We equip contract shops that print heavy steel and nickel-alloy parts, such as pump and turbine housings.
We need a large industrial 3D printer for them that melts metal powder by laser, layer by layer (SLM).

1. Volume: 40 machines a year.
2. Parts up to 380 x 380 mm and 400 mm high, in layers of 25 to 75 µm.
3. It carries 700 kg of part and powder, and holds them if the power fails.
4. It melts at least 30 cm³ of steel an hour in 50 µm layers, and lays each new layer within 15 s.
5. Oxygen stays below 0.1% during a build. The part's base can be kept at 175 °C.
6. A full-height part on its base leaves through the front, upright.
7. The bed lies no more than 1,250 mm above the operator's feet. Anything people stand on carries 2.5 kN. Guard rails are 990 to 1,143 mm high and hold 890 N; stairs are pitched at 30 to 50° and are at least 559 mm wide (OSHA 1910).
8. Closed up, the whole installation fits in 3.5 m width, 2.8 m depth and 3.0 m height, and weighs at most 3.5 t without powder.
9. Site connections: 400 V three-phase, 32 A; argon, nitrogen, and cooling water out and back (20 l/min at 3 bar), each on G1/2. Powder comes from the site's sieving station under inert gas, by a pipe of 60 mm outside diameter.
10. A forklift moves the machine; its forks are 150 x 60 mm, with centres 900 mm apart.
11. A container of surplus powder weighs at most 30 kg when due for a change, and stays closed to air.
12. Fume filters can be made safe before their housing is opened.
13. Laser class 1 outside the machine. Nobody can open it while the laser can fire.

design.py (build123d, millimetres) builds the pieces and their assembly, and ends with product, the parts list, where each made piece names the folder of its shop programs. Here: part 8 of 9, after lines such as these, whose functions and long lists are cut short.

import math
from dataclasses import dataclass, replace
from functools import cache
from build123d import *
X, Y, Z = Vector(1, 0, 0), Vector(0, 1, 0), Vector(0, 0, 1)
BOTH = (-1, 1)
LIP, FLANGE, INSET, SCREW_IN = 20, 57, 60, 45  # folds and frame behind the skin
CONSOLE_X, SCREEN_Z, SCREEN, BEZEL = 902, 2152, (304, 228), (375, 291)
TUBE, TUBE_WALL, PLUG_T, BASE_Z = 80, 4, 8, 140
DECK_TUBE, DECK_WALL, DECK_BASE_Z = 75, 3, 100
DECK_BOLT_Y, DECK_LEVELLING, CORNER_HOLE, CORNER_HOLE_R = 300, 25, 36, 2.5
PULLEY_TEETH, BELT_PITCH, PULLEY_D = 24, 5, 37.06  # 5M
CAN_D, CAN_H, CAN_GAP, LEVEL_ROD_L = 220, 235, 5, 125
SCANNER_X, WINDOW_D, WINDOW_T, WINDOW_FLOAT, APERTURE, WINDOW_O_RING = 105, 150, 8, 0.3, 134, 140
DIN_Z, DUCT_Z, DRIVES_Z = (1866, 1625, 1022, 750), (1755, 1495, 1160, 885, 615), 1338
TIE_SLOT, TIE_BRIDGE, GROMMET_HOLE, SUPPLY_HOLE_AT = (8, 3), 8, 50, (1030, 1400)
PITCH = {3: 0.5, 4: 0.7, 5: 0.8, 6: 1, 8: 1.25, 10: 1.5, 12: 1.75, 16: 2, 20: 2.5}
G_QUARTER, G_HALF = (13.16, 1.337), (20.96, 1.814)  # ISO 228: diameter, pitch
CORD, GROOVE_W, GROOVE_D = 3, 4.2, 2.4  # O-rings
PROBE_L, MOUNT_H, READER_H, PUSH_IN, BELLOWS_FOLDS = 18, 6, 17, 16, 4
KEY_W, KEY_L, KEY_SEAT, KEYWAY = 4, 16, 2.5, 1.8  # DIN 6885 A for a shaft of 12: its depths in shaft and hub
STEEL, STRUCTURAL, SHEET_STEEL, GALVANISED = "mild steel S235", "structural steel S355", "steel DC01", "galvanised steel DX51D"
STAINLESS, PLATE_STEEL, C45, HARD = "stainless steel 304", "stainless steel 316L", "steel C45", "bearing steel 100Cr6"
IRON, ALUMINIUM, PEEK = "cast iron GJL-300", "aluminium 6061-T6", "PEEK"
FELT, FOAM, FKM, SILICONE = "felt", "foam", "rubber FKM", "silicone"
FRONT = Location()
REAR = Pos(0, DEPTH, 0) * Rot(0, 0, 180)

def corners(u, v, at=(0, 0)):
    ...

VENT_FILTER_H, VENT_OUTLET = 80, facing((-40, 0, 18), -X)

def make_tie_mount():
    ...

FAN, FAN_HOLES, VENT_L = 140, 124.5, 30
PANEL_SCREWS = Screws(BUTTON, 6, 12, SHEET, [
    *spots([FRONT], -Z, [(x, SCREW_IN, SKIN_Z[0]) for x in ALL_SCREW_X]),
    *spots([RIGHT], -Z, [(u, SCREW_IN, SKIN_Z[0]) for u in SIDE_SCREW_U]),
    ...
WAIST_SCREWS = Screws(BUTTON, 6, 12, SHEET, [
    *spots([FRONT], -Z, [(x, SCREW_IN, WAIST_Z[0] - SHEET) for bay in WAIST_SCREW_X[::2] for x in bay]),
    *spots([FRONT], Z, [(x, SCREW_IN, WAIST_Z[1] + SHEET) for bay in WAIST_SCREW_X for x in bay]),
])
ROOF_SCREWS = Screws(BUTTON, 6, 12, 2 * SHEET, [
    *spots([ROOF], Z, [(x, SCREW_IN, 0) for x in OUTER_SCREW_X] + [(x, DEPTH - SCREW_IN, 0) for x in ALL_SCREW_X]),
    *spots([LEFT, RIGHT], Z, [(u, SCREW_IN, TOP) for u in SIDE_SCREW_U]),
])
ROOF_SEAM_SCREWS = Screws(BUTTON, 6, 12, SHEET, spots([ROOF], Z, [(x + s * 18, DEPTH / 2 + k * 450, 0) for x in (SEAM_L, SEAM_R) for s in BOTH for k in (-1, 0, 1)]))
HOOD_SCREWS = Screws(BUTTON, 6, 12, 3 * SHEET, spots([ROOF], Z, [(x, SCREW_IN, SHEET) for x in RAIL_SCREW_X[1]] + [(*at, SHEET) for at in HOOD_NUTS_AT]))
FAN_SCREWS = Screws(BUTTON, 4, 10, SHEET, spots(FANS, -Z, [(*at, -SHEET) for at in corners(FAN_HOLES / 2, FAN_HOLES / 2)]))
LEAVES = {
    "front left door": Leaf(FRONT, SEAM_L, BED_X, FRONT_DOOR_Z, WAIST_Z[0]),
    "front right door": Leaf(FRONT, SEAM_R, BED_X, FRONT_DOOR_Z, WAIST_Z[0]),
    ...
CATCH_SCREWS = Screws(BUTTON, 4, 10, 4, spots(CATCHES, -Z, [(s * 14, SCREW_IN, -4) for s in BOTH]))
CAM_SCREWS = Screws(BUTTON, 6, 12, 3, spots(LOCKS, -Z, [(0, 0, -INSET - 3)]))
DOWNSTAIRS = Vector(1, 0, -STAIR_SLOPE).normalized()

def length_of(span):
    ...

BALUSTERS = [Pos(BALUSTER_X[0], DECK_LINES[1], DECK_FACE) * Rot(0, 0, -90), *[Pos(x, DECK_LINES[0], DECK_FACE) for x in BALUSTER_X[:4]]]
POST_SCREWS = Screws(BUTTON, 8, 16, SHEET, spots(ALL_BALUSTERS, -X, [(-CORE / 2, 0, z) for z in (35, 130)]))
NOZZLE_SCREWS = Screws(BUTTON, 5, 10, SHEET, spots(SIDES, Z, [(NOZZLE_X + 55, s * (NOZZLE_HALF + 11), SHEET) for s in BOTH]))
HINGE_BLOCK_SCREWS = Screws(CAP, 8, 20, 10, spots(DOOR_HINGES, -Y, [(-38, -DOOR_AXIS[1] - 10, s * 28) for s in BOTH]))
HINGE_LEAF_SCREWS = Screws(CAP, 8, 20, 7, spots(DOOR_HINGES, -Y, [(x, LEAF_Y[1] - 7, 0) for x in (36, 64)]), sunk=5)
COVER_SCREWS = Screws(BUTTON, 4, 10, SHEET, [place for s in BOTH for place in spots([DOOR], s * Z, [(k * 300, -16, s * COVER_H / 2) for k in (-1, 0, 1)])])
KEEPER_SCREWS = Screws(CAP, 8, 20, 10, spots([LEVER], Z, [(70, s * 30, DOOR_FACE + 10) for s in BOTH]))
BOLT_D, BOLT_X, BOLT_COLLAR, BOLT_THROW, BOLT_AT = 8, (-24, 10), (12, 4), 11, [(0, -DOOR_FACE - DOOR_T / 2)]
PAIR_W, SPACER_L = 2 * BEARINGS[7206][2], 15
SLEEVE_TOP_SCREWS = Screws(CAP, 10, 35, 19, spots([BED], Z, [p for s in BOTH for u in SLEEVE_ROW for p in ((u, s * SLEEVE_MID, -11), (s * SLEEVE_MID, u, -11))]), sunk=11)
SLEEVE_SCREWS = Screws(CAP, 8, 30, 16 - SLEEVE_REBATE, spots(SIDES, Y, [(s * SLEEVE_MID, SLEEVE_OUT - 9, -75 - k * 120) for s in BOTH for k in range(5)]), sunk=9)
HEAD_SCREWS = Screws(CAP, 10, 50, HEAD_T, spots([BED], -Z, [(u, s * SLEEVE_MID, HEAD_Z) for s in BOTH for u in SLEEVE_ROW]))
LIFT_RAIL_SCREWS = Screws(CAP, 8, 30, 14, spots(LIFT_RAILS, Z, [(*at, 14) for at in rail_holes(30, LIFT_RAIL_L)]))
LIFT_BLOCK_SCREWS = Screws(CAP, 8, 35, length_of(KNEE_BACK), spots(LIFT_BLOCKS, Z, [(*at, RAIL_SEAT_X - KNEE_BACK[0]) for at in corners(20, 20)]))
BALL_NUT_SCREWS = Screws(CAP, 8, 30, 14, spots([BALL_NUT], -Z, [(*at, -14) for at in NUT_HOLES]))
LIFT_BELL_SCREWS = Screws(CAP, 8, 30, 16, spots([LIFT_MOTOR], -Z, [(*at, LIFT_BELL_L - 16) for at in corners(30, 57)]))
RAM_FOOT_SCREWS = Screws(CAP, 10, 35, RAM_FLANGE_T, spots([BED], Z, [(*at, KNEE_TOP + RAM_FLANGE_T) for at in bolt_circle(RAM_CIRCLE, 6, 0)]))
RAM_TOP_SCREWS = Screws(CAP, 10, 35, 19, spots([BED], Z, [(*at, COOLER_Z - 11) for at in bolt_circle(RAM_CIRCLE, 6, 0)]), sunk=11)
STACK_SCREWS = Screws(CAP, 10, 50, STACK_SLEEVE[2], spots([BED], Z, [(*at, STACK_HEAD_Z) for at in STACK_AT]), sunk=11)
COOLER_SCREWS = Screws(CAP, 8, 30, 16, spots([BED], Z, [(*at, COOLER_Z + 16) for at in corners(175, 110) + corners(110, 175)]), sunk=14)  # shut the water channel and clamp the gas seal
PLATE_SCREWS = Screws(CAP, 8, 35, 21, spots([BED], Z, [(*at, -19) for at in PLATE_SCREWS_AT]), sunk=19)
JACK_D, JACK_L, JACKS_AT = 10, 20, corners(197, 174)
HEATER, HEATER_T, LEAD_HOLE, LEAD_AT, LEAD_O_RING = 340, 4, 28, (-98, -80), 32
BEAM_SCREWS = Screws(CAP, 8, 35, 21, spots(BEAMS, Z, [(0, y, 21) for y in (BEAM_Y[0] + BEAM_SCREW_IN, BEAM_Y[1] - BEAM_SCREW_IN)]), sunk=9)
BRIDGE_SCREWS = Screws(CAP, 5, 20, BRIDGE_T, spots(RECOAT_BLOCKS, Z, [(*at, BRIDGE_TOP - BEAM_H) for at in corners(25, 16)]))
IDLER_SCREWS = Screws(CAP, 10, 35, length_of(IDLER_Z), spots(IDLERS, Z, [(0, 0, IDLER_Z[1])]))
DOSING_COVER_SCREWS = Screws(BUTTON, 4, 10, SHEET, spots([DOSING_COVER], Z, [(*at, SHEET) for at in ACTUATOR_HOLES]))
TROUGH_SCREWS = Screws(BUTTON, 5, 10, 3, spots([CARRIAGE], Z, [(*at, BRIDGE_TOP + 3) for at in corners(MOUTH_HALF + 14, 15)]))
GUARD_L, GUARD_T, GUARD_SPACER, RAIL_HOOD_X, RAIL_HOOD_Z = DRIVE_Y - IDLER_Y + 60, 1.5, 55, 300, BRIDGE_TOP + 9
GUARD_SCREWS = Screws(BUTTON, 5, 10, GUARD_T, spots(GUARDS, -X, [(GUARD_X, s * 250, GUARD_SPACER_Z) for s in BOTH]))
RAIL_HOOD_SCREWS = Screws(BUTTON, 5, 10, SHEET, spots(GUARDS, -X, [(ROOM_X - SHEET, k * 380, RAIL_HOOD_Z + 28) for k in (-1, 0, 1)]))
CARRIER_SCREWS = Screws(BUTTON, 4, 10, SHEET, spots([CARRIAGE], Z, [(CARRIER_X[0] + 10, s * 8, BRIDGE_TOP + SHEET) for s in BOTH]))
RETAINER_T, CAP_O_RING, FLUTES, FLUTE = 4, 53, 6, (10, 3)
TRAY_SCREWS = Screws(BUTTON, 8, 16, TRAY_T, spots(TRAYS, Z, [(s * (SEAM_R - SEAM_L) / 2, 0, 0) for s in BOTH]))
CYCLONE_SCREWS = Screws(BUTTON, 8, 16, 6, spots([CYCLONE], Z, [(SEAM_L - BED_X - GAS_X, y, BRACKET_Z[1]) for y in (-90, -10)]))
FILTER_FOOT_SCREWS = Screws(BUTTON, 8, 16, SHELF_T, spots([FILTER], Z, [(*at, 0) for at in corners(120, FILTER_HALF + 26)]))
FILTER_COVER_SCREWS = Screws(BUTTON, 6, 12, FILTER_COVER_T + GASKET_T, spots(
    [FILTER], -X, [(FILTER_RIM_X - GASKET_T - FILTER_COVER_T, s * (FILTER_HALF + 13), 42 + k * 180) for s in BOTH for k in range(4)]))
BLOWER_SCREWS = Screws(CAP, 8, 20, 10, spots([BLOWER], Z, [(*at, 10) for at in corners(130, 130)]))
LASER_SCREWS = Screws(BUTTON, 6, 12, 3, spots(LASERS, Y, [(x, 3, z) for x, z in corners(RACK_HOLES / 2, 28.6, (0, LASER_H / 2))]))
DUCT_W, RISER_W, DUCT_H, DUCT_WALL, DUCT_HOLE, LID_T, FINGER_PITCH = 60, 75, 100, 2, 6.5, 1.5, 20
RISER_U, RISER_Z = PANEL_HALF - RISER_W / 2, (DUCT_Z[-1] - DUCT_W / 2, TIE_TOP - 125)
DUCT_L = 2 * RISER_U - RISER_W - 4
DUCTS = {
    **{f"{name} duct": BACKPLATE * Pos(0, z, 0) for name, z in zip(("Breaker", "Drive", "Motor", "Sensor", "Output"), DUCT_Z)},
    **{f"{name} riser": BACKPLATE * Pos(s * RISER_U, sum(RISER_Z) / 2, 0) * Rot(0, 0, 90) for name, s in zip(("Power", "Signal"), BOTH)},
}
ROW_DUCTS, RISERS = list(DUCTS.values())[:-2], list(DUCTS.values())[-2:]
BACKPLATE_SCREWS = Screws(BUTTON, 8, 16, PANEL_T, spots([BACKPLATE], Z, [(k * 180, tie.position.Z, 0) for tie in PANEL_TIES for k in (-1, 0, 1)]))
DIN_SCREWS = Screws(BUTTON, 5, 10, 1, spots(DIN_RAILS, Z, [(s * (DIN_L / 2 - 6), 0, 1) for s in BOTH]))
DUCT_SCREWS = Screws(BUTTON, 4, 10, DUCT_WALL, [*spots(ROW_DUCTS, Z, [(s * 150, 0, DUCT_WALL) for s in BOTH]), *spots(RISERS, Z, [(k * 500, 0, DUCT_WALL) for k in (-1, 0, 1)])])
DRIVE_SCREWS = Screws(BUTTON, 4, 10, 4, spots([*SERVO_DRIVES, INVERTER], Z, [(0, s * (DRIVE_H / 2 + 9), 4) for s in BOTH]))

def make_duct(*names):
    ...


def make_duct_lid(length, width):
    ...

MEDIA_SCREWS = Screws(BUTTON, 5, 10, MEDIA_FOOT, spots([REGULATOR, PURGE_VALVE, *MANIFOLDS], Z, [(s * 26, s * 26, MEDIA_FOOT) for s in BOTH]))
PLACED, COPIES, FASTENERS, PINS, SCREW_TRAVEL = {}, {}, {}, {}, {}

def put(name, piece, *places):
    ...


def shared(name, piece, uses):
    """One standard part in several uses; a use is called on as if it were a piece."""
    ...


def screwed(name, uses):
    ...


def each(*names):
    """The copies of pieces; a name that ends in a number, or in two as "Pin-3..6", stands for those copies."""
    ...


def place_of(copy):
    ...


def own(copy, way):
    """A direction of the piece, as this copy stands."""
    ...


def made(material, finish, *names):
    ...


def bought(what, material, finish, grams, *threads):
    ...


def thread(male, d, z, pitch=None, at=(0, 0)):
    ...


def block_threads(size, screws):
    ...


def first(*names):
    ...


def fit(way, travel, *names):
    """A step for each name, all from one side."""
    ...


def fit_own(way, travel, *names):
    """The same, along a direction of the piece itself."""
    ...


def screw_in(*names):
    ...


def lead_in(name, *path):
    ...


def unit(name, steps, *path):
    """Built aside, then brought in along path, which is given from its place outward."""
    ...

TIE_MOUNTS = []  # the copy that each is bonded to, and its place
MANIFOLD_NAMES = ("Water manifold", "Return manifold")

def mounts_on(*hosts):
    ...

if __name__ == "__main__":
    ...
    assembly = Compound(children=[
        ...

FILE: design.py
        *screwed("Cap screw M8x20, thread lock", {"Hinge block screw": HINGE_BLOCK_SCREWS, "Keeper screw": KEEPER_SCREWS, "Blower screw": BLOWER_SCREWS, "Hinge leaf screw": HINGE_LEAF_SCREWS}),  # Cap screw M8x20, thread lock
        *screwed("Cap screw M8x30", {"Lift rail screw": LIFT_RAIL_SCREWS, "Ball nut screw": BALL_NUT_SCREWS, "Lift bell screw": LIFT_BELL_SCREWS, "Sleeve screw": SLEEVE_SCREWS, "Cooler screw": COOLER_SCREWS}),  # Cap screw M8x30
        *screwed("Cap screw M8x35", {"Lift block screw": LIFT_BLOCK_SCREWS, "Beam screw": BEAM_SCREWS, "Plate screw": PLATE_SCREWS}),  # Cap screw M8x35
        *screwed("Cap screw M10x35", {"Ram top screw": RAM_TOP_SCREWS, "Ram foot screw": RAM_FOOT_SCREWS, "Sleeve top screw": SLEEVE_TOP_SCREWS, "Idler axle": IDLER_SCREWS}),  # Cap screw M10x35
        *screwed("Cap screw M10x50", {"Head screw": HEAD_SCREWS, "Stack screw": STACK_SCREWS}),  # Cap screw M10x50
        *screwed("Button screw M4x10", {"Fan screw": FAN_SCREWS, "Catch screw": CATCH_SCREWS, "Carrier screw": CARRIER_SCREWS, "Cover screw": COVER_SCREWS, "Dosing cover screw": DOSING_COVER_SCREWS, "Duct screw": DUCT_SCREWS, "Drive screw": DRIVE_SCREWS}),  # Button screw M4x10
        *screwed("Button screw M5x10, thread lock", {"Nozzle screw": NOZZLE_SCREWS, "Guard screw": GUARD_SCREWS, "Rail hood screw": RAIL_HOOD_SCREWS, "Media screw": MEDIA_SCREWS, "Trough screw": TROUGH_SCREWS, "DIN screw": DIN_SCREWS}),  # Button screw M5x10, thread lock
        *screwed("Button screw M6x12", {"Panel screw": PANEL_SCREWS, "Waist screw": WAIST_SCREWS, "Roof screw": ROOF_SCREWS, "Roof seam screw": ROOF_SEAM_SCREWS, "Hood screw": HOOD_SCREWS, "Laser screw": LASER_SCREWS, "Filter cover screw": FILTER_COVER_SCREWS, "Cam screw": CAM_SCREWS}),  # Button screw M6x12
        *screwed("Button screw M8x16", {"Tray screw": TRAY_SCREWS, "Backplate screw": BACKPLATE_SCREWS, "Post screw": POST_SCREWS, "Cyclone screw": CYCLONE_SCREWS, "Filter foot screw": FILTER_FOOT_SCREWS}),  # Button screw M8x16
        *shared("Row duct", make_duct(*list(DUCTS)[:-2]), {name: [place] for name, place in DUCTS.items() if place in ROW_DUCTS}),  # Row duct
        *shared("Riser duct", make_duct(*list(DUCTS)[-2:]), {name: [place] for name, place in DUCTS.items() if place in RISERS}),  # Riser duct
        *put("Duct lid", make_duct_lid(DUCT_L, DUCT_W), *ROW_DUCTS),  # Duct lid
        *put("Riser lid", make_duct_lid(length_of(RISER_Z), RISER_W), *RISERS),  # Riser lid
        *put("Tie mount", make_tie_mount(), *[place for _, place in TIE_MOUNTS]),  # Tie mount
    ])

    WHITE, BLACK, GREY = "#f2f2f2 paint", "#2c2c2c paint", "#8a8d90 paint"
    LIFT_GEARMOTOR = "servo gearmotor 230 V 750 W 2.39 N m 3000 rpm, brake 3.2 N m, absolute encoder, right-angle planetary gearbox 10:1"
    SMALL_GEARMOTOR = "servo gearmotor 230 V 400 W 1.27 N m 3000 rpm, absolute encoder, planetary gearbox 10:1"
    DOSING_DRIVE = "servo actuator 48 V 50 W, absolute encoder, strain wave gear size 14, 50:1, hub 12 H7 with keyway"
    BLOWER_UNIT = "gas-tight radial blower 150 m3/h at 50 mbar, inverter motor 400 V 1500 W 5000 rpm"
    GALVO = "galvanometer motor 15 V with position encoder, for a 14 mm beam"
    BALL_SCREW = "ground ball screw 40 x 5 with preloaded flange nut"
    LIFT_GUIDE, RECOAT_GUIDE = "profile rail size 30 with square blocks", "profile rail size 20 with long square block and double wipers"
    COMPUTER_UNIT, TOWER_UNIT = "panel computer 15 inch touch screen 24 V 60 W", "signal tower 24 V 3 W"
    LOCK_UNIT, VALVE_UNIT = "quarter-turn lock, square key 8", "butterfly valve for pipe 60, clamp ends, detent lever"
    ISOLATOR_UNIT = "lockable main switch 400 V 40 A 4 pole, centre-hole mounting"
    GUARD_LOCK = "coded safety door switch with guard lock 1000 N, bolt shot by a spring and drawn by a solenoid actuator 24 V 7 W, M8 socket at the rear"
    IDLER_UNIT = "toothed idler 5M, 24 teeth, on a sealed double-row ball bearing, bore 10"
    MEMBERS = ["Cross member", "Tray member", "Roof member", "Cyclone member"]
    SKIN_RAILS = ["Side rail", "Left rail", "Long rail", "Rear rail", "Sill rail", "Waist rail"]
    BAY_FLOORS = ["Gas bay floor", "Electrics floor"]
    DECK_BEAMS = ["Left deck beam", "Right deck beam", "Stair sole beam", "Step beam"]
    DIN_DEVICES = ["Main breaker", "Branch breaker", "Blower breaker", "Earth bar", "Temperature limiter", "Scanner supply", "Dosing supply", "Scan controller", "Terminal strip", "Heater relay",
                   "Coil fuse", "Contactor", "Control supply", "Safety relay", "PLC"]
    SERVICE_DOORS = dict(zip([*LEAVES, "keyboard flap"], each("Front door", "Side door", "Rear door", "Electrics door", "Keyboard flap")))
    LOCKED = list(LEAVES)[2:]
    DOOR_FITTINGS = {"keyboard flap": ("Flap pull", "Keyboard"), **{name: (f"Lock housing-{k}", f"Lock nut-{k}") for k, name in enumerate(LOCKED, 1)}}
    DOOR_FITTINGS |= {"front left door": ("Guard target-1",), "front right door": ("Guard target-2",),
                      "electrics door": (*DOOR_FITTINGS["electrics door"], "Earth stud-4", "Earth nut-4", "Mat holder", "Filter mat", "Cabinet gasket"),
                      **{name: (*DOOR_FITTINGS[name], f"Guard target-{k}") for k, name in ((3, "rear left door"), (4, "rear right door"))}}
    SCREW_FINISH = {
        **{name: {"material": STAINLESS, "finish": "stainless steel"} for name, screws in FASTENERS.items()
           if screws.d <= 6 or name in ("Button screw M8x16", "Cap screw M10x35", "Cap screw M10x50")},
        "Cap screw M8x20, thread lock": {"finish": "blackened steel"},
    }
    MIRRORS = ["left x mirror", "left y mirror", "right x mirror", "right y mirror"]
    VALVE_NAMES = ["front valve", "rear valve", "filter inlet valve", "filter outlet valve", "dust valve", "fill valve", "front can valve", "rear can valve"]
    BELT_RATIO = -360 / (PULLEY_TEETH * BELT_PITCH)
    HIGH = 2600
    BY_THE_DOOR = (Z * 100, -Y * 900)

    def door_hinges(piece, k):
        return f"{piece}-{2 * k - 1}..{2 * k}"

    def hinge_pins(k, name):
        if name not in LEAVES:
            return fit(-X, 60, f"Hinge pin-{2 * k - 1}") + fit(X, 60, f"Hinge pin-{2 * k}")
        leaf = LEAVES[name]
        along, inward = [Vector(own(SERVICE_DOORS[name], way)) for way in (leaf.way * X, Y)]
        if name == "front right door":  # through the left door's opening
            return lead_in(door_hinges("Hinge pin", k), Z * 25, along * 120, inward * LIP, along * 600, -inward * 200)
        if name == "electrics door":  # round the outside of the corner post
            return lead_in(door_hinges("Hinge pin", k), Z * 25, inward * 25, -along * 84, Z * HIGH)
        past_the_post = [along * 70, inward * 70] if leaf.wall is REAR else [along * 120, inward * 150]
        return lead_in(door_hinges("Hinge pin", k), Z * 25, *past_the_post, *[-along * 400] * (leaf.wall is FRONT), Z * HIGH)

    def hang_door(k, name):
        """Lugs welded to the leaf, its lock, then the pins."""
        leaf, lock = SERVICE_DOORS[name], k - 2
        steps = first(leaf) + fit_own(Y, 40, door_hinges("Hinge lug", k))
        if name == "electrics door":
            steps += fit(-Y, 30, "Mat holder", "Earth stud-4", "Earth nut-4") + fit(Z, 200, "Filter mat") + fit(-Y, 30, "Cabinet gasket")
        if name in LOCKED:
            steps += [{"put": [f"Lock housing-{lock}", f"Lock spindle-{lock}"], "from": own(leaf, -Y), "travel": 80}] + fit_own(Z, 80, f"Lock nut-{lock}")
        if name.startswith(("front", "rear")):
            steps += fit_own(Z, 30, DOOR_FITTINGS[name][-1])
        if name not in LEAVES:
            steps += fit(-Y, 30, "Flap pull") + fit(Y, 30, "Keyboard")
        return unit(f"{name} leaf", steps, Vector(own(leaf, -Y)) * 100) + hinge_pins(k, name)

    def can(k, valve_number, coupling):
        """Welded and fitted out aside, then slid in from its door under the raised coupling."""
        pair = f"{2 * k - 1}..{2 * k}"
        steps = (first(f"Can top-{k}") + fit(-Z, 60, f"Can nut-{pair}", f"Can shell-{k}", f"Can bottom-{k}")
                 + fit(Z, 150, f"Pipe stub-{4 + k}", f"Can handle-{pair}", f"Can probe-{k}", f"Passivating coupling-{k + 1}") + valve(valve_number, Z * 60) + fit(Z, 60, f"Pipe stub-{10 + k}"))
        group, way_in = unit(f"can {k}", steps, own(f"Can top-{k}", -Y * 800))
        return [group, {**way_in, "aside": {f"Pipe coupling-{coupling}": Z * 24}}]

    def post(k):
        core, head = (f"Post core-{k}", f"Post head-{k}") if k <= len(BALUSTERS) else ("Stair post core", "Stair post head")
        return first(core) + fit(Z, 1100, f"Post flat-{2 * k - 1}..{2 * k}", head)

    def bearing(name, k, way, travel):
        return [{"put": each(f"{name} bearing outer ring-{k}", f"{name} bearing inner ring-{k}"), "from": way, "travel": travel}]

    def together(copies, way, travel):
        return [{"put": copies, "from": way, "travel": travel}]

    def valve(k, *path):
        return [{"put": [f"Valve body-{k}", f"Valve disc-{k}"], "path": list(path)}]

    def galvo(k):
        return unit(f"galvo {k}", first(f"Galvanometer-{k}", f"Galvo shaft-{k}") + fit_own(-Z, 20, f"Scan mirror-{k}"), own(f"Galvanometer-{k}", Z * 100))

    def din_row(k):
        devices = [copy for copy in each(*DIN_DEVICES) if round(place_of(copy).position.Z) == DIN_Z[k - 1]]
        return unit(f"row {k}", first(f"DIN rail-{k}") + fit(-X, 520, *devices) + fit(Z, 30, "Comb busbar") * (k == 1), Y * 30, -Z * 60, Y * 400)

    FRAME_STEPS = (
        first("Base beam") + fit_own(-Z, 20, "Beam plug") + fit(Z, 100, "Cross member-1..4", "Frame post") + fit(-Z, 50, "Fork pocket", *BAY_FLOORS)
        + fit(Z, HIGH, "Floor pan") + lead_in("Cable tray", Z * 10, X * 1600)
        + fit(Z, HIGH, "Foot block", "Skirt rail", "Blower shelf", "Laser shelf", "Rack bar", "Cross member-5", "Tray member", "Plug bracket", "Bulkhead", "Panel tie-1",
              "Cross member-6..8", "Gas shelf", "Cyclone member", "Chamber bearer", "Chamber pad", "Cross member-9..10", "Panel tie-2", "Roof member")
        + fit(-X, 100, "Saddle block") + fit(-Y, 100, "Long rail-1..2", "Waist rail", "Sill rail") + fit(Y, 100, "Long rail-3..4", "Rear rail")
        + fit_own(-Y, 100, "Side rail", "Left rail", "Hinge arm-1..14") + fit_own(Z, 15, "Earth stud-1", "Earth stud-3")
        + [step for k in range(1, 9) for step in unit(f"foot {k}", first(f"Machine foot-{k}") + fit(Z, 100, f"Foot locknut-{k}"), -Z * 160)]
        + fit_own(Z, 15, *mounts_on(*MEMBERS, "Frame post", "Panel tie", "Long rail", "Chamber bearer", "Laser shelf", "Rear rail"))
    )
    CHAMBER_STEPS = (
        first("Chamber floor") + fit(Z, 600, "Chamber left wall", "Chamber right wall", "Chamber step wall", "Chamber low roof", "Chamber roof")
        + fit(-Y, 50, "Chamber front wall")
        + fit(-X, 200, "Exhaust plenum", "Exhaust plenum end", "Pipe stub-1") + fit(X, 200, "Supply baffle", "Supply plenum", "Supply plenum end", "Supply plenum inlet", "Pipe stub-2")
        + fit(X, 60, "Earth stud-2", "Feed-through") + lead_in("Beam pin", Z * 20, Y * 1100) + lead_in("Beam diamond", Z * 20, Y * 200) + fit(Z, 400, *mounts_on("Chamber low roof"))
    )
    LIFT_STEPS = (
        first("Lift column") + fit(-X, 300, "Lift rail", "Lift scale") + screw_in("Lift rail screw") + fit(Z, 400, "Lift block-3..4", "Lift block-1..2")
        + bearing("Screw", 2, Z, 700) + bearing("Screw", 1, Z, 700) + fit(Z, 700, "Bearing cap", "Screw seal") + screw_in("Bearing cap screw")
        + together(["Ball screw-1", "Ball nut-1"], Z, 800) + fit(-Z, 250, "Bearing spacer", "Locknut", "Lift coupling", "Lift bell") + screw_in("Lift bell screw")
        + together(["Lift motor-1", "Lift motor shaft-1"], -Z, 200) + screw_in(*each("Lift motor screw"))
        + unit("knee", first("Lift knee") + fit_own(Z, 20, "Lift buffer", *mounts_on("Lift knee")), Z * 400) + screw_in("Lift block screw")
        + unit("reader", first("Reader arm") + fit(X, 20, "Scale reader") + screw_in("Reader screw"), -Z * 50, -X * 400) + screw_in("Reader arm screw")
        + unit("ram", first("Ram foot flange") + fit(Z, 30, "Ram", "Ram top flange"), Z * 100) + screw_in(*each("Ram foot screw")) + lead_in("Ball nut screw", -Z * 85, -X * 400)
        + fit(Z, 600, "Column dowel", "Lift head") + screw_in("Column screw")
        + unit("sleeve", first("Sleeve side wall") + fit_own(Y, 50, "Sleeve face wall") + screw_in("Sleeve screw")
               + fit_own(Z, 20, "Sleeve pin", "Sleeve diamond"), Z * 600) + screw_in("Head screw")
        + unit("piston foot", first("Piston base") + fit(-Z, 20, "Water fitting-1..2", "Lead gland"), Z * 200) + screw_in("Ram top screw")
        + fit(Z, 200, "Gas seal", "Outer cooler O-ring", "Inner cooler O-ring", "Lead O-ring", "Piston cooler") + screw_in("Cooler screw")
        + fit(Z, 200, "Powder seal", "Piston insulator", "Plate heater", "Heater plate", "Disc spring", "Stack sleeve")
        + screw_in("Stack screw") + fit(-X, 150, "Chain arm") + screw_in("Chain arm screw") + lead_in("Loop clamp", -X * 20, -Y * 300) + screw_in("Loop screw")
    )
    SPREADER_STEPS = (
        first("Dosing housing") + fit(-Z, 60, "Dosing shaft") + fit_own(Z, 20, "End plate dowel")
        + [step for k, s in zip((1, 2), BOTH) for step in unit(f"end plate {k}", first(f"Recoater end plate-{k}") + fit(-s * X, 20, f"Dosing seal-{k}"), s * X * 60)]
        + unit("blade", first("Blade holder") + fit(-Y, 30, "Recoater blade", "Blade clamp bar") + screw_in("Blade screw"), -Z * 80) + screw_in("End plate screw")
        + bearing("Dosing", 1, -X, 20) + bearing("Dosing", 2, X, 40) + fit(-X, 20, "Dosing cover") + screw_in("Dosing cover screw") + fit(Z, 20, "Dosing key")
        + together(["Dosing actuator-1", "Dosing actuator hub-1"], X, 40) + screw_in("Actuator screw")
        + fit(Z, 30, "Recoater bridge") + screw_in("Hanger screw") + fit(-Z, 30, "Belt clamp") + screw_in("Belt clamp screw")
        + unit("trough", first("Trough flange") + fit(Z, 60, "Trough side", "Trough end"), Z * 30) + screw_in("Trough screw")
        + unit("carrier", first("Chain carrier") + fit(-Z, 40, "Dosing chain end-1") + screw_in("Dosing chain screw-1..2"), Z * 60) + screw_in("Carrier screw")
        + fit(Z, 20, *mounts_on("Recoater bridge"))
    )

    def beam_steps(k, inward):
        return (first(("Left rail beam", "Right rail beam")[k - 1]) + fit(Z, 30, f"Recoater rail-{k}") + screw_in(f"Recoat rail screw-{14 * k - 13}..{14 * k}")
                + fit(Y, 200, f"Recoater block-{k}") + fit(Z, 40, f"Recoater stop-{k}", f"Recoater stop-{k + 2}")
                + screw_in(f"Recoat stop screw-{k}", f"Recoat stop screw-{k + 2}") + bearing("Shaft", k, inward, 20) + fit(inward, 20, f"Bracket pin-{k}", f"Bracket diamond-{k}")
                + fit(inward, 60, f"Idler slide-{k}") + together([f"Idler pulley-{k}", f"Idler race-{k}"], inward, 60) + fit(inward, 60, f"Idler axle-{k}", f"Guard spacer-{2 * k - 1}..{2 * k}")
                + screw_in(f"Slide screw-{2 * k - 1}..{2 * k}", f"Take-up screw-{k}"))

    RECOATER_STEPS = (
        lead_in("Beam shim", Z * 15, Y * 1100)
        + [step for k, s in zip((1, 2), BOTH) for step in (
            unit(f"beam {k}", beam_steps(k, -s * X), Z * 10, Y * 1100) + lead_in(f"Beam screw-{2 * k - 1}", Z * 50, -s * X * 100, -Y * 100) + screw_in(f"Beam screw-{2 * k}")
            + lead_in(f"Gas nozzle-{k}", -s * X * 300, *BY_THE_DOOR))]
        + lead_in("Nozzle screw", *BY_THE_DOOR) + unit("spreader", SPREADER_STEPS, Z * 2, Y * 300) + screw_in("Bridge screw")
        + [step for k, s in zip((1, 2), BOTH) for step in unit(f"pulley bracket {k}", first(f"Pulley bracket-{k}") + bearing("Bracket", k, s * X, 70), -s * X * 15, Y * 100)]
        + screw_in("Bracket screw") + fit(Y, 100, "Drive pulley") + [{"put": each("Timing belt"), "in_place": "threaded"}]
        + [step for k, s in zip((1, 2), BOTH) for name in (f"Belt clamp plate-{k}", f"Clamp plate screw-{4 * k - 3}..{4 * k}")
           for step in lead_in(name, -Z * 22, -Y * 62, -s * X * 70, -Y * 900)]
        + fit(Y, 1100, "Belt guard", "Rail hood-1") + fit(X, 1050, "Cross shaft", "Lip seal")
        + unit("right hood", first("Rail hood-2") + fit(Z, 50, "Dosing chain") + screw_in("Dosing chain screw-3..4"), Y * 1100)
        + [step for k, s in zip((1, 2), BOTH) for step in (
            lead_in(f"Guard screw-{2 * k - 1}..{2 * k}", -s * X * 30, -Y * 900) + lead_in(f"Rail hood screw-{3 * k - 2}..{3 * k}", -s * X * 60, Y * 1000))]
        + fit(Y, 30, "Hatch gasket", "Rear hatch") + screw_in("Hatch screw")
    )

    def gearmotor(k, screws):
        return fit(X, 100, f"Motor bell-{k}", f"Shaft coupling-{k}") + together([f"Gearmotor-{k}", f"Gearmotor shaft-{k}"], X, 300) + fit(X, 400, screws)

    DOSER_STEPS = (
        first("Doser housing") + fit(-Z, 10, "Doser O-ring-1") + fit(Z, 10, "Doser O-ring-2") + fit(X, 550, "Feed roller")
        + [step for k, s in zip((1, 2), BOTH) for step in unit(f"doser cap {k}", first(f"Doser cap-{k}") + fit(-s * X, 20, f"Feed seal-{k}", f"Cap O-ring-{k}")
                                                              + bearing("Roller", k, s * X, 20), s * X * 70)]
        + fit(-X, 20, "Bearing retainer") + screw_in("Doser cap screw") + gearmotor(2, "Feed motor screw")
    )
    PROCESS_STEPS = (
        CHAMBER_STEPS + fit(-Z, 10, "Sleeve O-ring", "Funnel O-ring") + unit("lift", LIFT_STEPS, -Z * 100) + lead_in("Sleeve top screw", *BY_THE_DOOR) + RECOATER_STEPS
        + unit("doser", DOSER_STEPS, Z * 400) + screw_in("Doser screw")
    )
    POWDER_STEPS = (
        unit("hopper", first("Hopper flange") + fit(Z, 450, "Hopper front", "Hopper rear", "Hopper side") + fit_own(Z, 30, "Sensor nut-1..2", "Sensor nut-5..6")
             + fit(Z, 100, "Hopper lid", "Pipe stub-10") + fit_own(Z, 150, "Vibrator pad", "Vibrator", "Low sensor", "High sensor", "Argon fitting-3") + screw_in("Vibrator screw"), Z * 500) + screw_in("Hopper screw")
        + [step for k, s in zip((1, 2), BOTH) for step in (
            unit(f"funnel {k}", first(f"Funnel flange-{k}") + fit(-Z, 300, f"Funnel chute-{k}", f"Funnel side-{2 * k - 1}..{2 * k}", f"Pipe stub-{2 + k}")
                 + fit(s * Y, 15, mounts_on("Funnel side")[2 - k]), -Z * 220, s * Y * 700)
            + lead_in(f"Funnel screw-{6 * k - 5}..{6 * k}", -Z * 330, s * Y * 700) + valve(k, -Z * 40, s * Y * 700)
            + lead_in(f"Downpipe-{k}", -Z * 100, s * Y * 700) + lead_in(f"Pipe coupling-{k}", -Z * 40, s * Y * 700)
            + lead_in(f"Can tray-{k}", Z * 40, -X * 2000) + can(k, 6 + k, k))]
        + [step for k, s in enumerate(BOTH + BOTH[::-1], 1) for step in lead_in(f"Tray screw-{k}", Z * 50, -s * X * 250, (Y if k > 2 else -Y) * 800)]
    )
    GAS_STEPS = (
        fit(Y, 700, "Pipe coupling-6") + lead_in("Return pipe", Y * 30, Z * 2000) + fit(-X, 700, "Pipe coupling-5")
        + together(["Blower-1", "Impeller-1"], -X, 700) + screw_in("Blower screw")
        + lead_in("Pipe saddle-1", Z * 100, X * 35, Y * 100, -X * 100, Y * 400) + lead_in("Pipe saddle-2", -X * 40, Y * 400) + screw_in("Saddle screw")
        + valve(4, Z * 60, -X * 700)
        + unit("filter housing", first("Filter floor") + fit(-Z, 30, "Suction pipe") + fit(Z, 700, *each("Filter shell"), "Sensor nut-3", "Filter seat-1", "Filter runner-1..2")
               + fit(Z, 700, "Filter seat-2", "Filter runner-3..4", "Sensor nut-4", "Filter top", "Filter rim", "Pipe stub-9")
               + fit_own(Z, 30, "Filter sensor", "Passivating coupling-1", "Relief valve-2", *mounts_on("Filter shell")) + lead_in("Seat gasket", Z * 5, -X * 400), Z * 2000)
        + screw_in("Filter foot screw") + lead_in("Fine filter", Z * 5, -X * 600) + lead_in("Coarse filter", Z * 5, -X * 600) + fit(-X, 600, "Filter wedge", "Filter gasket")
        + unit("filter door plate", first("Filter cover") + fit(-X, 50, "Cover handle"), -X * 600) + screw_in("Filter cover screw")
        + fit(-X, 800, "Pipe coupling-3")
        + unit("cyclone", first("Cyclone barrel") + fit(-Z, 60, "Cyclone bracket", "Cyclone cone", "Pipe stub-8") + fit(X, 300, "Cyclone inlet") + fit(Z, 200, "Cyclone lid", "Vortex tube")
               + fit(-Z, 40, "Pipe coupling-7"), -X * 700)
        + lead_in("Cyclone screw", Z * 18, -Y * 240, -X * 800) + can(3, 5, 7) + valve(3, Z * 1000) + fit(Z, 1000, "Pipe coupling-4", "Crossover pipe")
    )
    OPTICS_STEPS = (
        fit(Z, 250, "Oxygen sensor", "Chamber sensor", "Chamber lamp", "Bed camera", "Trough sensor", "Relief valve-1", "Argon fitting-1..2", "Vent filter", "Vent valve")
        + [step for name in ("Glass O-ring", "Laser window", "Window ring", "Window screw") for step in lead_in(name, -Z * 60, -Y * 900)]
        + fit(Z, 250, "Beam shroud", "Bench pillar") + unit("bench", first("Optical bench") + fit(-Z, 20, "Shroud O-ring"), Z * 250)
        + fit(Z, 250, "Scanner pin", "Scanner diamond") + screw_in("Bench screw") + fit_own(Z, 20, "Water fitting-3..6")
        + [step for k, s in zip((1, 2), BOTH) for step in unit(f"scanner {k}", (
            first(f"Scanner housing-{k}") + fit(Z, 30, f"Scanner lid-{k}")
            + [step for n in (2 * k - 1, 2 * k) for step in galvo(n)]
            + screw_in(f"Galvo screw-{4 * k - 3}..{4 * k}") + fit(-Z, 20, f"Scan lens-{k}")
            + fit(s * X, 100, f"Beam expander-{k}", f"Collimator-{k}", f"Collimator stand-{k}")), Z * 250)]
        + screw_in("Scanner screw", "Stand screw") + fit(Z, 20, "Collimator screw")
    )
    DOOR_STEPS = (
        unit("plate", first("Build plate") + fit(Z, 50, "Jack screw"), *BY_THE_DOOR) + lead_in("Plate screw", *BY_THE_DOOR)
        + fit(-Y, 100, "Door hinge block") + screw_in("Hinge block screw")
        + unit("chamber door leaf", first("Door plate") + fit(Y, 20, "Door gasket") + fit(-Y, 60, "Door hinge leaf", "Lever stop pin") + screw_in("Hinge leaf screw")
               + fit(X, 30, "Switch target") + screw_in("Target screw")
               + unit("door cover", first("Door cover") + fit(Y, 80, "Lever pocket"), -Y * 80) + screw_in("Cover screw")
               + unit("lever", first("Door lever") + fit(Y, 20, "Lever cam"), -Y * 80) + fit(-Y, 80, "Lever washer", "Lever pivot"), -Y * 150)
        + lead_in("Door hinge pin", Z * 82, -Y * 150) + lead_in("Door keeper", X * 30, -Y * 150) + screw_in("Keeper screw")
        + [{"put": ["Door switch-1", "Door bolt-1"], "path": [X * BOLT_THROW, -Y * 150]}] + screw_in("Door switch screw")
    )
    ELECTRIC_STEPS = (
        fit(Y, 800, "Fibre laser-1", "Fibre laser-2") + screw_in("Laser screw") + fit(Z, 40, "Panel coupler", "Scale coupler") + fit(-Z, 30, "Coupler nut")
        + fit(-X, 200, "Argon regulator", "Purge valve", *MANIFOLD_NAMES, "Media screw")
        + unit("switchgear", first("Backplate") + fit(Y, 50, "Cabinet shell", "Cabinet wall", "Cabinet roof") + fit_own(Z, 20, "Grommet-1..4")
               + [step for k in range(1, len(DIN_Z) + 1) for step in din_row(k)]
               + fit(Y, 400, "DIN screw", "Servo drive", "Dosing amplifier", "Blower inverter", *DUCTS, "Board standoff", "Interface board")
               + fit(Z, 80, "Filter fan") + fit(Y, 400, "Duct screw", "Drive screw", "Board screw"), Y * 30, -Z * 35, Y * 400)
        + fit(Y, 400, "Backplate screw-1..3") + lead_in("Backplate screw-4..6", Y * 122, -Z * 170, Y * 300) + fit(-X, 20, "Grommet-5")
        + fit_own(-X, 100, "Guard switch") + lead_in("Guard switch screw-1..4", -Z * 40, -Y * 100) + lead_in("Guard switch screw-5..8", -Z * 40, Y * 100)
        + fit_own(Z, 15, *mounts_on("Backplate", "Power riser", "Chamber roof", "Chamber right wall", "Optical bench"))
        + fit_own(Z, 50, "Fibre plug") + fit_own(Z, 15, "Earth nut-1..3")
        + fit(Y, 20, "Duct lid") + lead_in("Riser lid", Y * 20, -Z * 32, Y * 400)
    )

    def studded(fascia, studs, *more):
        return unit(fascia.lower(), first(fascia) + fit(Y, 90, f"Fascia stud-{studs}", *more), -Y * 100) + fit(Y, 80, f"Fascia nut-{studs}")

    SKIN_STEPS = (
        fit_own(-Y, 80, "Door catch-1..7")
        + [step for copies, out in (("1..4", -Y), ("5..8", -X), ("9..14", Y)) for step in lead_in(f"Catch screw-{copies}", -Z * 40, out * 100)]
        + fit(-Y, 100, "Waist strip", "Lower left panel", "Lower right panel", "Apron panel")
        + unit("upper left", first("Upper left panel") + studded("Left fascia", "1..4"), -Y * 100)
        + unit("upper middle", first("Upper middle panel") + studded("Middle fascia", "5..8", "Door reveal"), -Y * 120)
        + unit("console", first("Console panel") + unit("keyboard box", first("Keyboard box") + fit(-Y, 80, "Hinge arm-15..16"), Y * 80) + fit(Y, 20, *mounts_on("Keyboard box"))
               + studded("Console fascia", "9..12") + together(["Panel computer-1", "Screen-1"], -Y, 80) + screw_in("Computer screw")
               + fit(-Y, 80, "Push button", "Stop guard", "Emergency stop") + fit(Y, 80, "Button nut")
               + lead_in("Door catch-8", -Z * 20, -Y * 80) + lead_in("Catch screw-15..16", -Z * 40, -Y * 100) + hang_door(8, "keyboard flap"), -Y * 120)
        + [step for copies, up, s in (("1..3", -Z, -1), ("4..6", -Z, 1), ("7..9", Z, -1), ("14..16", Z, 1))
           for step in lead_in(f"Waist screw-{copies}", up * 14, Y * 120, s * X * 700)]
        + lead_in("Waist screw-10..13", Z * 14, Y * 60, -Z * 150, -Y * 200) + screw_in("Panel screw-19..22")
        + fit(X, 100, "Trunk gasket") + unit("right side", first("Side panel") + fit(-X, 80, "Service box", "Earth stud-5", "Earth nut-5", "Mains trunk") + fit(X, 120, "Bulkhead union", "Isolator handle", "Cable gland")
               + fit(-X, 100, "Union nut", "Union elbow", "Isolator", "Gland nut"), X * 150)
        + fit(Y, 100, "Rear left panel", "Rear corner panel", "Rear upper panel")
        + screw_in("Panel screw-1..18", "Panel screw-23..26") + lead_in("Panel screw-27..32", Z * 14, -Y * 60, Z * 700) + fit_own(-Y, 100, "Vent panel")
        + [step for k, name in reversed([*enumerate(LEAVES, 1)]) for step in hang_door(k, name)] + fit_own(-Z, 20, "Lock cam") + screw_in("Cam screw")
        + unit("left roof", first("Left roof") + fit(Z, 40, "Vent silencer") + fit(-Z, 40, "Vent nut"), Z * 200)
        + unit("middle roof", first("Middle roof") + fit(-Z, 10, "Hood nut") + fit(Z, 40, "Station socket") + fit(-Z, 30, "Station nut"), Z * 200)
        + unit("right roof", first("Right roof") + together(["Tower base-1", "Tower lamp-1"], Z, 30) + fit(-Z, 30, "Tower nut"), Z * 200)
        + screw_in("Roof screw", "Roof seam screw") + valve(6, Z * 100) + fit(Z, 100, "Fill cap")
        + unit("hood", first("Hood") + fit(-Z, 200, "Hood end", "Hood fan") + screw_in("Fan screw-1..8"), Z * 300) + screw_in("Hood screw")
    )
    LEFT_DECK_STEPS = (
        first("Left deck beam-1..2") + fit(Z, 600, "Deck end tube-1", "Deck joining tube-1", "Deck upright-1..4", "Left infill", "End infill")
        + unit("left deck top", first("Left deck beam-3..4") + fit(Z, 100, "Deck end tube-2", "Deck joining tube-2", "Deck joist-1..2", "Post spigot-1..3"), Z * 100)
        + fit(-Z, 30, "Deck foot plate-1..4", "Deck foot-1..4")
    )

    RIGHT_DECK_STEPS = (
        first("Stair sole beam") + fit(Z, 600, "Deck end tube-3", "Deck joining tube-3", "Deck upright-5..8", "Step upright", "Right infill", "Step infill")
        + unit("low step", first("Low step beam") + fit(Z, 100, "Low step nose", "Low step joist", "Post spigot-6"), Z * 600)
        + fit(Z, 600, "Step beam", "Deck end tube-5", "Deck joist-5", "Riser")
        + unit("right deck top", first("Right deck beam") + fit(Z, 100, "Deck end tube-4", "Deck joining tube-4", "Deck joist-3..4", "Post spigot-4..5"), Z * 100)
        + fit(-Z, 30, "Deck foot plate-5..8", "Deck foot-5..8")
    )
    PLATFORM_STEPS = (
        LEFT_DECK_STEPS + fit(X, 20, "Deck spacer") + unit("right deck", RIGHT_DECK_STEPS, X * 100) + fit(-X, 120, "Deck bolt") + fit(X, 100, "Deck nut")
        + fit(Z, 700, "Left deck plate", "Right deck plate", "Upper tread", "Lower tread")
        + unit("left railing", post(2) + fit(X, 100, "Front rod") + unit("post 3", post(3), X * 100) + fit(Y, 30, "Side rod") + unit("post 1", post(1), Y * 100)
               + fit(Z, 60, "Left handrail", "Side handrail") + fit_own(Z, 40, "Handrail joint", "Handrail cap-1"), Z * 200)
        + unit("right railing", post(5) + fit(X, 1200, "Stair rod") + unit("post 4", post(4), -X * 100) + unit("stair post", post(6), DOWNSTAIRS * 100)
               + fit(Z, 600, "Stair handrail", "Right handrail") + fit_own(Z, 40, "Handrail cap-2"), Z * 1600)
        + fit_own(Z, 30, "Post screw")
    )

    product = {
        "name": "Dual-laser metal powder bed printer with operator platform",
        "yearly": 40,
        "pieces": {
            **made(STEEL, GREY, "Base beam", "Frame post", *MEMBERS, "Chamber bearer", "Chamber pad", "Panel tie", "Long rail", "Rear rail", "Waist rail", "Sill rail",
                   "Side rail", "Left rail", "Skirt rail", "Fork pocket", "Foot block", "Gas shelf", "Blower shelf", "Laser shelf", "Rack bar", "Can tray",
                   "Saddle block", "Chain arm", "Cable tray", "Plug bracket", "Floor pan", "Bulkhead", "Beam plug", *BAY_FLOORS),
            **made(SHEET_STEEL, WHITE, "Upper left panel", "Upper middle panel", "Console panel", "Lower left panel", "Lower right panel", "Apron panel", "Vent panel",
                   "Side panel", "Rear left panel", "Rear corner panel", "Rear upper panel", "Left roof", "Middle roof", "Right roof", "Hood", "Hood end", "Service box",
                   "Front door", "Side door", "Rear door", "Electrics door", "Mat holder", "Keyboard box"),
            **made(STRUCTURAL, GREY, "Hinge arm"),
            **made(STRUCTURAL, WHITE, "Hinge lug"),
            **made(SHEET_STEEL, BLACK, "Left fascia", "Middle fascia", "Door reveal", "Console fascia", "Keyboard flap", "Door cover", "Lever pocket",
                   "Left infill", "Right infill", "Step infill", "End infill", "Riser"),
            **made(SHEET_STEEL, "#a88a1e paint", "Waist strip"),
            **made(STEEL, BLACK, *DECK_BEAMS, "Deck end tube", "Deck joining tube", "Deck joist", "Deck upright", "Step upright", "Low step beam", "Low step nose",
                   "Low step joist", "Deck foot plate"),
            **made(STRUCTURAL, BLACK, "Post spigot"),
            **made(STAINLESS, "stainless steel", "Left deck plate", "Right deck plate", "Upper tread", "Lower tread", "Post core", "Stair post core", "Post flat", "Post head",
                   "Stair post head", "Side handrail", "Left handrail", "Right handrail", "Stair handrail", "Front rod", "Side rod", "Stair rod", "Door lever",
                   "Chamber floor", "Chamber left wall", "Chamber right wall", "Chamber step wall", "Chamber roof", "Chamber low roof", "Exhaust plenum",
                   "Exhaust plenum end", "Supply plenum", "Supply plenum end", "Supply plenum inlet", "Gas nozzle", "Sleeve face wall", "Sleeve side wall", "Heater plate",
                   "Cross shaft", "Trough flange", "Trough side", "Trough end", "Dosing shaft", "Feed roller", "Hopper flange", "Hopper front", "Hopper rear",
                   "Hopper side", "Hopper lid", "Funnel flange", "Funnel chute", "Funnel side", "Straight pipe", "Can shell", "Can bottom", "Can top", "Pipe stub",
                   "Cyclone barrel", "Cyclone cone", "Cyclone lid", "Vortex tube", "Cyclone bracket", "Crossover pipe", "Return pipe",
                   "Filter floor", "Filter shell", "Filter top", "Filter seat", "Filter rim", "Filter cover", "Bench pillar", "Lock cam", "Recoater stop", "Idler slide",
                   "Supply baffle", "Belt guard", "Rail hood", "Chain carrier", "Bearing retainer", "Vibrator pad", "Bow handle", "Filter runner", "Filter wedge",
                   "Stack sleeve", "Beam shim", "Dosing cover"),
            **made(STAINLESS, BLACK, "Chamber front wall"),
            **made(STAINLESS, "blackened steel", "Lever cam"),
            **made(PLATE_STEEL, "stainless steel", "Build plate"),
            **made(C45, "blackened steel", "Door hinge block", "Door hinge leaf", "Door keeper", "Bearing cap", "Bearing spacer"),
            **made(STRUCTURAL, GREY, "Ram", "Ram top flange", "Ram foot flange", "Lift head"),
            **made(IRON, GREY, "Lift column", "Lift knee"),
            **made(ALUMINIUM, "aluminium", "Rear hatch", "Piston cooler", "Piston base", "Lift bell", "Left rail beam", "Right rail beam", "Pulley bracket", "Belt clamp", "Belt clamp plate", "Recoater bridge",
                   "Dosing housing", "Recoater end plate", "Blade holder", "Blade clamp bar", "Motor bell", "Doser housing", "Doser cap", "Optical bench", "Reader arm"),
            **made(ALUMINIUM, "#2c2c2c anodised", "Door plate", "Window ring", "Beam shroud", "Scanner housing", "Scanner lid", "Collimator stand", "Handrail joint"),
            **made(GALVANISED, "zinc steel", "Backplate", "Cabinet shell", "Cabinet wall", "Cabinet roof"),
            **made(STEEL, WHITE, "Mains trunk"),
            **made("FR4", "green plastic", "Interface board"),
            **made(PEEK, "#c8b48c plastic", "Piston insulator"),
            **made(FELT, "white felt", "Powder seal"),
            **made(FOAM, "black foam", "Seat gasket", "Cabinet gasket", "Trunk gasket"),
            **made(FOAM, "#b5482f rubber", "Door gasket", "Hatch gasket", "Filter gasket"),  # closed-cell silicone sponge, 25 kPa at a quarter's squeeze
            **made(SILICONE, "#b5482f rubber", "Recoater blade"),
            **{name: {"bought": f"{screws.standard} M{screws.d}x{screws.length}", **SCREW_FINISH.get(name, {})} for name, screws in FASTENERS.items()},
            # The ball bearings have rubbing seals on both sides (2RS)
            **{f"Ball bearing {ring} ring": {"bought": "BEARING 6002"} for ring in ("outer", "inner")},
            **{f"Screw bearing {ring} ring": bought("angular contact ball bearing 7206, 30 x 62 x 16, sealed", HARD, "steel", grams) for ring, grams in (("outer", 135), ("inner", 65))},
            "Panel nut": bought("panel nut M22 x 1.5", STAINLESS, "stainless steel", 10, thread(False, 22, (0, 5), 1.5)),
            "Gland nut": bought("gland nut M32 x 1.5", "brass C360", "nickel", 25, thread(False, 32, (0, 6), 1.5)),
            "Foot locknut": {"bought": "ISO4032 M20"},
            "Nut M12": {"bought": "ISO4032 M12"},
            "Deck spacer": {"bought": "ISO7089 M12"},
            "Disc spring": bought("disc spring washer DIN 2093 A 31.5 x 16.3 x 1.75, 2.45 high when free", "stainless steel 301", "stainless steel", 8),
            "Dosing key": bought(f"parallel key DIN 6885 A {KEY_W} x {KEY_W} x {KEY_L}", C45, "steel", 2),
            "Hood nut": {"bought": "CLINCH M6"},
            "Hinge pin": {"bought": "ISO2338 6x24"},
            "Door hinge pin": {"bought": "ISO2338 10x80"},
            "Lever washer": {"bought": "DIN137 M10"},
            **{name: {"bought": f"ISO2338 {dowels.d}x{dowels.length}"} for name, dowels in PINS.items()},
            **{name: {"bought": f"ORING {size}x{CORD}"} for name, size in (("Window O-ring", WINDOW_O_RING), ("Cap O-ring", CAP_O_RING))},
            "Round pin": bought("locating dowel pin DIN 6321 B 8 x 10, hardened and ground, head g6, shank n6", HARD, "steel", 6),
            "Diamond pin": bought("diamond locating dowel pin DIN 6321 C 8 x 10, hardened and ground, head g6, shank n6", HARD, "steel", 5),
            "Collimator screw": {"bought": "ISO4026 M5x10"},
            "Jack screw": {"bought": f"ISO4026 M{JACK_D}x{JACK_L}", "material": STAINLESS, "finish": "stainless steel"},
            "Gas seal": bought("lip seal profile 13 x 9.5, PTFE faced, joined to a frame with vulcanised corners", FKM, "black rubber", 220),
            "Screw seal": bought("shaft lip seal 40 x 52 x 5", FKM, "black rubber", 8),
            "Grommet": bought(f"membrane grommet for several cables, hole {GROMMET_HOLE}, IP65", "rubber EPDM", "black rubber", 14),
            "Filter fan": bought("snap-in filter fan IP54 with mat G4, cut-out 124 x 124, 24 V 5 W", "PC-ABS V0", "#b8b8b8 plastic", 420),
            "Vent filter": bought("in-line filter H13, 30 m3/h, M22 x 1.5 with captive sealing ring", STAINLESS, "stainless steel", 450,
                                  thread(True, 22, (0, -12), 1.5), thread(False, 22, (VENT_FILTER_H, VENT_FILTER_H - 14), 1.5)),
            "Vent valve": bought("solenoid valve 2/2 normally shut, orifice 8, 24 V 8 W, M22 x 1.5 with captive sealing ring, hose 12", "brass C360", "brass", 550, thread(True, 22, (0, -10), 1.5)),
            "Passivating coupling": bought("self-sealing quick coupling DN 7, M22 x 1.5 with captive sealing ring", STAINLESS, "stainless steel", 140, thread(True, 22, (0, -12), 1.5)),
            "Temperature limiter": bought("safety temperature limiter EN 14597 for a type K couple, set to 230 C, hand reset, 24 V, DIN clip", "PA6 V0", "grey plastic", 160),
            "Lead gland": bought("metal cable gland M16 x 1.5 with FKM insert, 200 C", "brass C360", "nickel", 40, thread(True, 16, (0, -8), 1.5)),
            "Feed-through": bought("gas-tight feed-through M17 8 pole 160 V, M20 x 1.5 with captive sealing ring", STAINLESS, "stainless steel", 80, thread(True, 20, (0, -PROBE_L), 1.5)),
            "Panel coupler": bought("panel coupler M17, 7 pole, M22 x 1.5", "brass C360", "nickel", 60, thread(True, 22, (0, -10), 1.5)),
            "Signal coupler": bought("panel coupler M12, 8 pole, M22 x 1.5", "brass C360", "nickel", 45, thread(True, 22, (0, -10), 1.5)),
            "Loop clamp": bought("cable clamp 18 with foot", "PA6-GF30", "black plastic", 45),
            "Dosing chain end": bought("end bracket with strain relief of energy chain 12 x 12, R55", "PA6-GF30", "black plastic", 8),
            "Guard spacer": bought("hexagon spacer M5 x 55, male and female", STAINLESS, "stainless steel", 23, thread(True, 5, (0, -8)), thread(False, 5, (GUARD_SPACER, GUARD_SPACER - 10))),
            "Roller seal": bought("shaft lip seal 18 x 30 x 7", FKM, "black rubber", 6),
            "Vibrator": bought("vibration motor 24 V 20 W, 200 N", ALUMINIUM, "#5b6f86 paint", 600),
            "Pipe saddle": bought("pipe clamp half DIN 3015 for pipe 60", "PP", "green plastic", 90),
            **{name: {"bought": f"O-ring {size} x 3", "material": FKM, "finish": "black rubber"} for name, size in (
                ("Sleeve O-ring", 575), ("Funnel O-ring", 340), ("Doser O-ring", 310), ("Outer cooler O-ring", 365), ("Inner cooler O-ring", 305), ("Lead O-ring", LEAD_O_RING))},
            "Fascia stud": bought("weld stud M6 x 12", STEEL, "steel", 3, thread(True, 6, (0.8, 12))),
            "Nut M6": bought("serrated flange nut DIN 6923 M6", STEEL, "zinc steel", 3, thread(False, 6, (0, 6))),
            "Earth stud": bought("earthing weld stud M6 x 12 with contact flange 14", STAINLESS, "stainless steel", 4, thread(True, 6, (0.8, 12))),
            "Shoulder screw": bought("shoulder screw ISO 7379 10 x 30, M8, class 12.9", "alloy steel 42CrMo4", "steel", 33, thread(True, 8, (0, -13))),
            "Machine foot": bought("levelling foot M20, plate 80, 20 kN", STEEL, "blackened steel", 1400, thread(True, 20, (102, BASE_Z + 70))),
            "Deck foot": bought("levelling foot M16 with nylon locking patch, cone 60", STAINLESS, "chrome", 520, thread(True, 16, (36, DECK_BASE_Z + DECK_LEVELLING))),
            "Handrail cap": bought("tube end cap 40 x 2", STAINLESS, "stainless steel", 45),
            "Fan": bought("fan 140 x 25, 24 V 5 W", "PBT-GF30", "#b8b8b8 plastic", 200, *[thread(False, 4, (0, 25), at=at) for at in corners(FAN_HOLES / 2, FAN_HOLES / 2)]),
            "Filter mat": bought("foam filter mat G4, 400 x 190 x 20", FOAM, "black foam", 40),
            "Tower base": bought(TOWER_UNIT, "PC", "#b4b4b4 plastic", 220, thread(True, 22, (0, -14), 1.5)),
            "Tower lamp": bought(TOWER_UNIT, "PC", "#6cc038 plastic", 90),
            "Vent silencer": bought("bulkhead vent silencer M12 with check valve 20 mbar, hose tail 9", STAINLESS, "stainless steel", 40, thread(True, 12, (0, -18))),
            "Bulkhead union": bought("bulkhead union G1/2, M22 x 1.5", STAINLESS, "stainless steel", 150, thread(True, 22, (0, -26), 1.5),
                                     thread(False, G_HALF[0], (42, 27), G_HALF[1]), thread(False, G_QUARTER[0], (-26, -14), G_QUARTER[1])),
            "Union elbow": bought("push-in swivel elbow G1/4, hose 12", "brass C360", "nickel", 50, thread(True, G_QUARTER[0], (-26, -17), G_QUARTER[1])),
            "Isolator handle": bought(ISOLATOR_UNIT + ", handle", "PA6", "#b4b4b4 plastic", 60, thread(True, 22, (0, -14), 1.5)),
            "Isolator": bought(ISOLATOR_UNIT, "PA6 V0", "grey plastic", 220, thread(False, 22, (0, 14), 1.5)),
            "Cable gland": bought("cable gland M32 x 1.5", "brass C360", "nickel", 110, thread(True, 32, (0, -12), 1.5)),
            "Door catch": bought("magnetic door catch 60 N", "PA6", "black plastic", 35),
            "Lock housing": bought(LOCK_UNIT, "zinc", "chrome", 90, thread(True, 22, (0, -50), 1.5)),
            "Lock spindle": bought(LOCK_UNIT, "zinc", "chrome", 45, thread(False, 6, (-INSET - 2.8, -INSET + 11))),
            "Panel computer": bought(COMPUTER_UNIT, ALUMINIUM, BLACK, 4000, *[
                {"male": False, "d": 4, "pitch": PITCH[4], "from": [x, 0, z], "to": [x, -5, z]} for x, z in corners(BEZEL[0] / 2 - 8, BEZEL[1] / 2 - 8)]),
            "Screen": bought(COMPUTER_UNIT, "glass", "#3a7fd0 plastic", 350),
            "Push button": bought("illuminated push button 22 mm 24 V, metal bezel 38", STAINLESS, "stainless steel", 60, thread(True, 22, (0, -42), 1.5)),
            "Emergency stop": bought("emergency stop button 22 mm, two NC contacts", "PA6", "#c8402e plastic", 70, thread(True, 22, (0, -48), 1.5)),
            "Stop guard": bought("emergency stop collar 84", "PA6", "#d2a81e plastic", 15),
            "Flap pull": bought("recessed pull 102 x 36", "ABS", "black plastic", 15),
            "Keyboard": bought("compact USB keyboard 290 x 100", "ABS", "black plastic", 320),
            "Door switch": bought(GUARD_LOCK, "PBT-GF30", "black plastic", 260),
            "Door bolt": bought(GUARD_LOCK, STAINLESS, "stainless steel", 15),
            "Switch target": bought("coded striker of the guard lock, 72 x 22 x 13", "zinc", "black paint", 120),
            "Oxygen sensor": bought("zirconia oxygen sensor 24 V, 4 to 20 mA, M18 x 1.5 with captive sealing ring", STAINLESS, "stainless steel", 160, thread(True, 18, (0, -PROBE_L), 1.5)),
            "Pressure sensor": bought("pressure sensor 100 mbar 24 V, 4 to 20 mA, M22 x 1.5 with captive sealing ring", STAINLESS, "stainless steel", 150, thread(True, 22, (0, -PROBE_L), 1.5)),
            "Level sensor": bought(f"capacitive level sensor 24 V with rod {LEVEL_ROD_L}, M22 x 1.5 with captive sealing ring", STAINLESS, "stainless steel", 170, thread(True, 22, (0, -PROBE_L), 1.5)),
            "Trough sensor": bought("optical distance sensor 200 to 600 mm, 24 V, 4 to 20 mA, gas-tight, M30 x 1.5 with captive sealing ring", STAINLESS, "stainless steel", 220,
                                    thread(True, 30, (0, -PROBE_L), 1.5)),
            "Chamber lamp": bought("gas-tight LED vessel lamp 24 V 5 W, M30 x 1.5 with captive sealing ring", ALUMINIUM, "aluminium", 240, thread(True, 30, (0, -PROBE_L), 1.5)),
            "Bed camera": bought("wide-angle camera, Power over Ethernet 4 W, in a gas-tight housing, M30 x 1.5 with captive sealing ring", ALUMINIUM, "aluminium", 380, thread(True, 30, (0, -PROBE_L), 1.5)),
            "Relief valve": bought("spring relief valve 50 mbar, M30 x 1.5 with captive sealing ring", STAINLESS, "stainless steel", 350, thread(True, 30, (0, -PROBE_L), 1.5)),
            "Argon fitting": bought("push-in fitting M22 x 1.5 with captive sealing ring, hose 12", "brass C360", "nickel", 50, thread(True, 22, (0, -9), 1.5)),
            "Water fitting": bought("push-in fitting G1/4, hose 8", "brass C360", "nickel", 28, thread(True, G_QUARTER[0], (0, -9), G_QUARTER[1])),
            "Argon regulator": bought("filter regulator 0.5 to 6 bar with shuttle valve, gauge and foot, hose 12", ALUMINIUM, "aluminium", 520),
            "Purge valve": bought("solenoid valve 2/2 normally shut, orifice 3, 24 V 8 W, with foot, hose 12", "brass C360", "brass", 700),  # passes less than the relief valve
            "Water manifold": bought("water manifold with foot, hose 12 to 4 x hose 8", ALUMINIUM, "aluminium", 600),
            "Return manifold": bought("water manifold with foot and flow switch 24 V 1 A, hose 12 to 4 x hose 8", ALUMINIUM, "aluminium", 720),
            "Lift scale": bought("self-adhesive absolute scale tape 10 x 530", STAINLESS, "stainless steel", 60),
            "Scale reader": bought("absolute encoder read head 5 V, 0.1 um", "zinc", "black paint", 40, *[thread(False, 3, (0, 6), at=(0, s * 9)) for s in BOTH]),
            "Plate heater": bought("mica heating plate 230 V 2000 W with two type K thermocouples and thermal cut-out", STAINLESS, "stainless steel", 1500),
            "Lift buffer": bought("rubber buffer 24 x 10, stud M6", "rubber NR", "black rubber", 15, thread(True, 6, (0, -10))),
            "Lift rail": bought(LIFT_GUIDE, HARD, "steel", 3400),
            "Lift block": bought(LIFT_GUIDE, HARD, "steel", 880, *block_threads(30, LIFT_BLOCK_SCREWS)),
            "Recoater rail": bought(RECOAT_GUIDE, HARD, "steel", 1810),
            "Recoater block": bought(RECOAT_GUIDE, HARD, "steel", 390, *block_threads(20, BRIDGE_SCREWS)),
            "Ball screw": bought(BALL_SCREW, HARD, "steel", 5900, thread(True, 30, (-PAIR_W - SPACER_L + 3, -57), 1.5)),
            "Ball nut": bought(BALL_SCREW, HARD, "steel", 1100),
            "Locknut": bought("locknut KM 6, M30 x 1.5, with locking screw", C45, "blackened steel", 45, thread(False, 30, (0, 7), 1.5)),
            "Lift coupling": bought("bellows coupling 55 x 66, clamp hubs 22 and 20, 60 N m", ALUMINIUM, "aluminium", 330),
            "Shaft coupling": bought("bellows coupling 40 x 40, clamp hubs 15 and 16, 20 N m", ALUMINIUM, "aluminium", 110),
            "Lift motor": bought(LIFT_GEARMOTOR, ALUMINIUM, "black paint", 8200),
            "Lift motor shaft": bought(LIFT_GEARMOTOR, C45, "steel", 165),
            "Gearmotor": bought(SMALL_GEARMOTOR, ALUMINIUM, "black paint", 2400),
            "Gearmotor shaft": bought(SMALL_GEARMOTOR, C45, "steel", 80),
            "Dosing actuator": bought(DOSING_DRIVE, ALUMINIUM, "black paint", 650),
            "Dosing actuator hub": bought(DOSING_DRIVE, C45, "steel", 60),
            "Drive pulley": bought("timing pulley 5M, 24 teeth, clamp hub 15", ALUMINIUM, "aluminium", 90),
            "Idler pulley": bought(IDLER_UNIT, ALUMINIUM, "aluminium", 55),
            "Idler race": bought(IDLER_UNIT, HARD, "steel", 40),
            "Timing belt": bought("open-ended toothed belt 5M with steel cords, 1920 x 15", "rubber PU", "black rubber", 110),
            "Lip seal": bought("shaft lip seal 15 x 26 x 7", FKM, "black rubber", 5),
            "Fill cap": bought("blanking plug for pipe 60", STAINLESS, "stainless steel", 180),
            "Valve body": bought(VALVE_UNIT, STAINLESS, "stainless steel", 1700),
            "Valve disc": bought(VALVE_UNIT, STAINLESS, "stainless steel", 300),
            "Pipe coupling": bought("pipe clamp coupling 60 with EPDM sleeve", STAINLESS, "stainless steel", 300),
            "Fine filter": bought("pleated paper filter H13, 305 x 305 x 292", "card", "white plastic", 4200),
            "Coarse filter": bought("pleated paper filter F9, 305 x 305 x 150", "card", "white plastic", 2200),
            "Blower": bought(BLOWER_UNIT, "aluminium A356", "#5b6f86 paint", 32800),
            "Impeller": bought(BLOWER_UNIT, "aluminium A356", "aluminium", 1200),
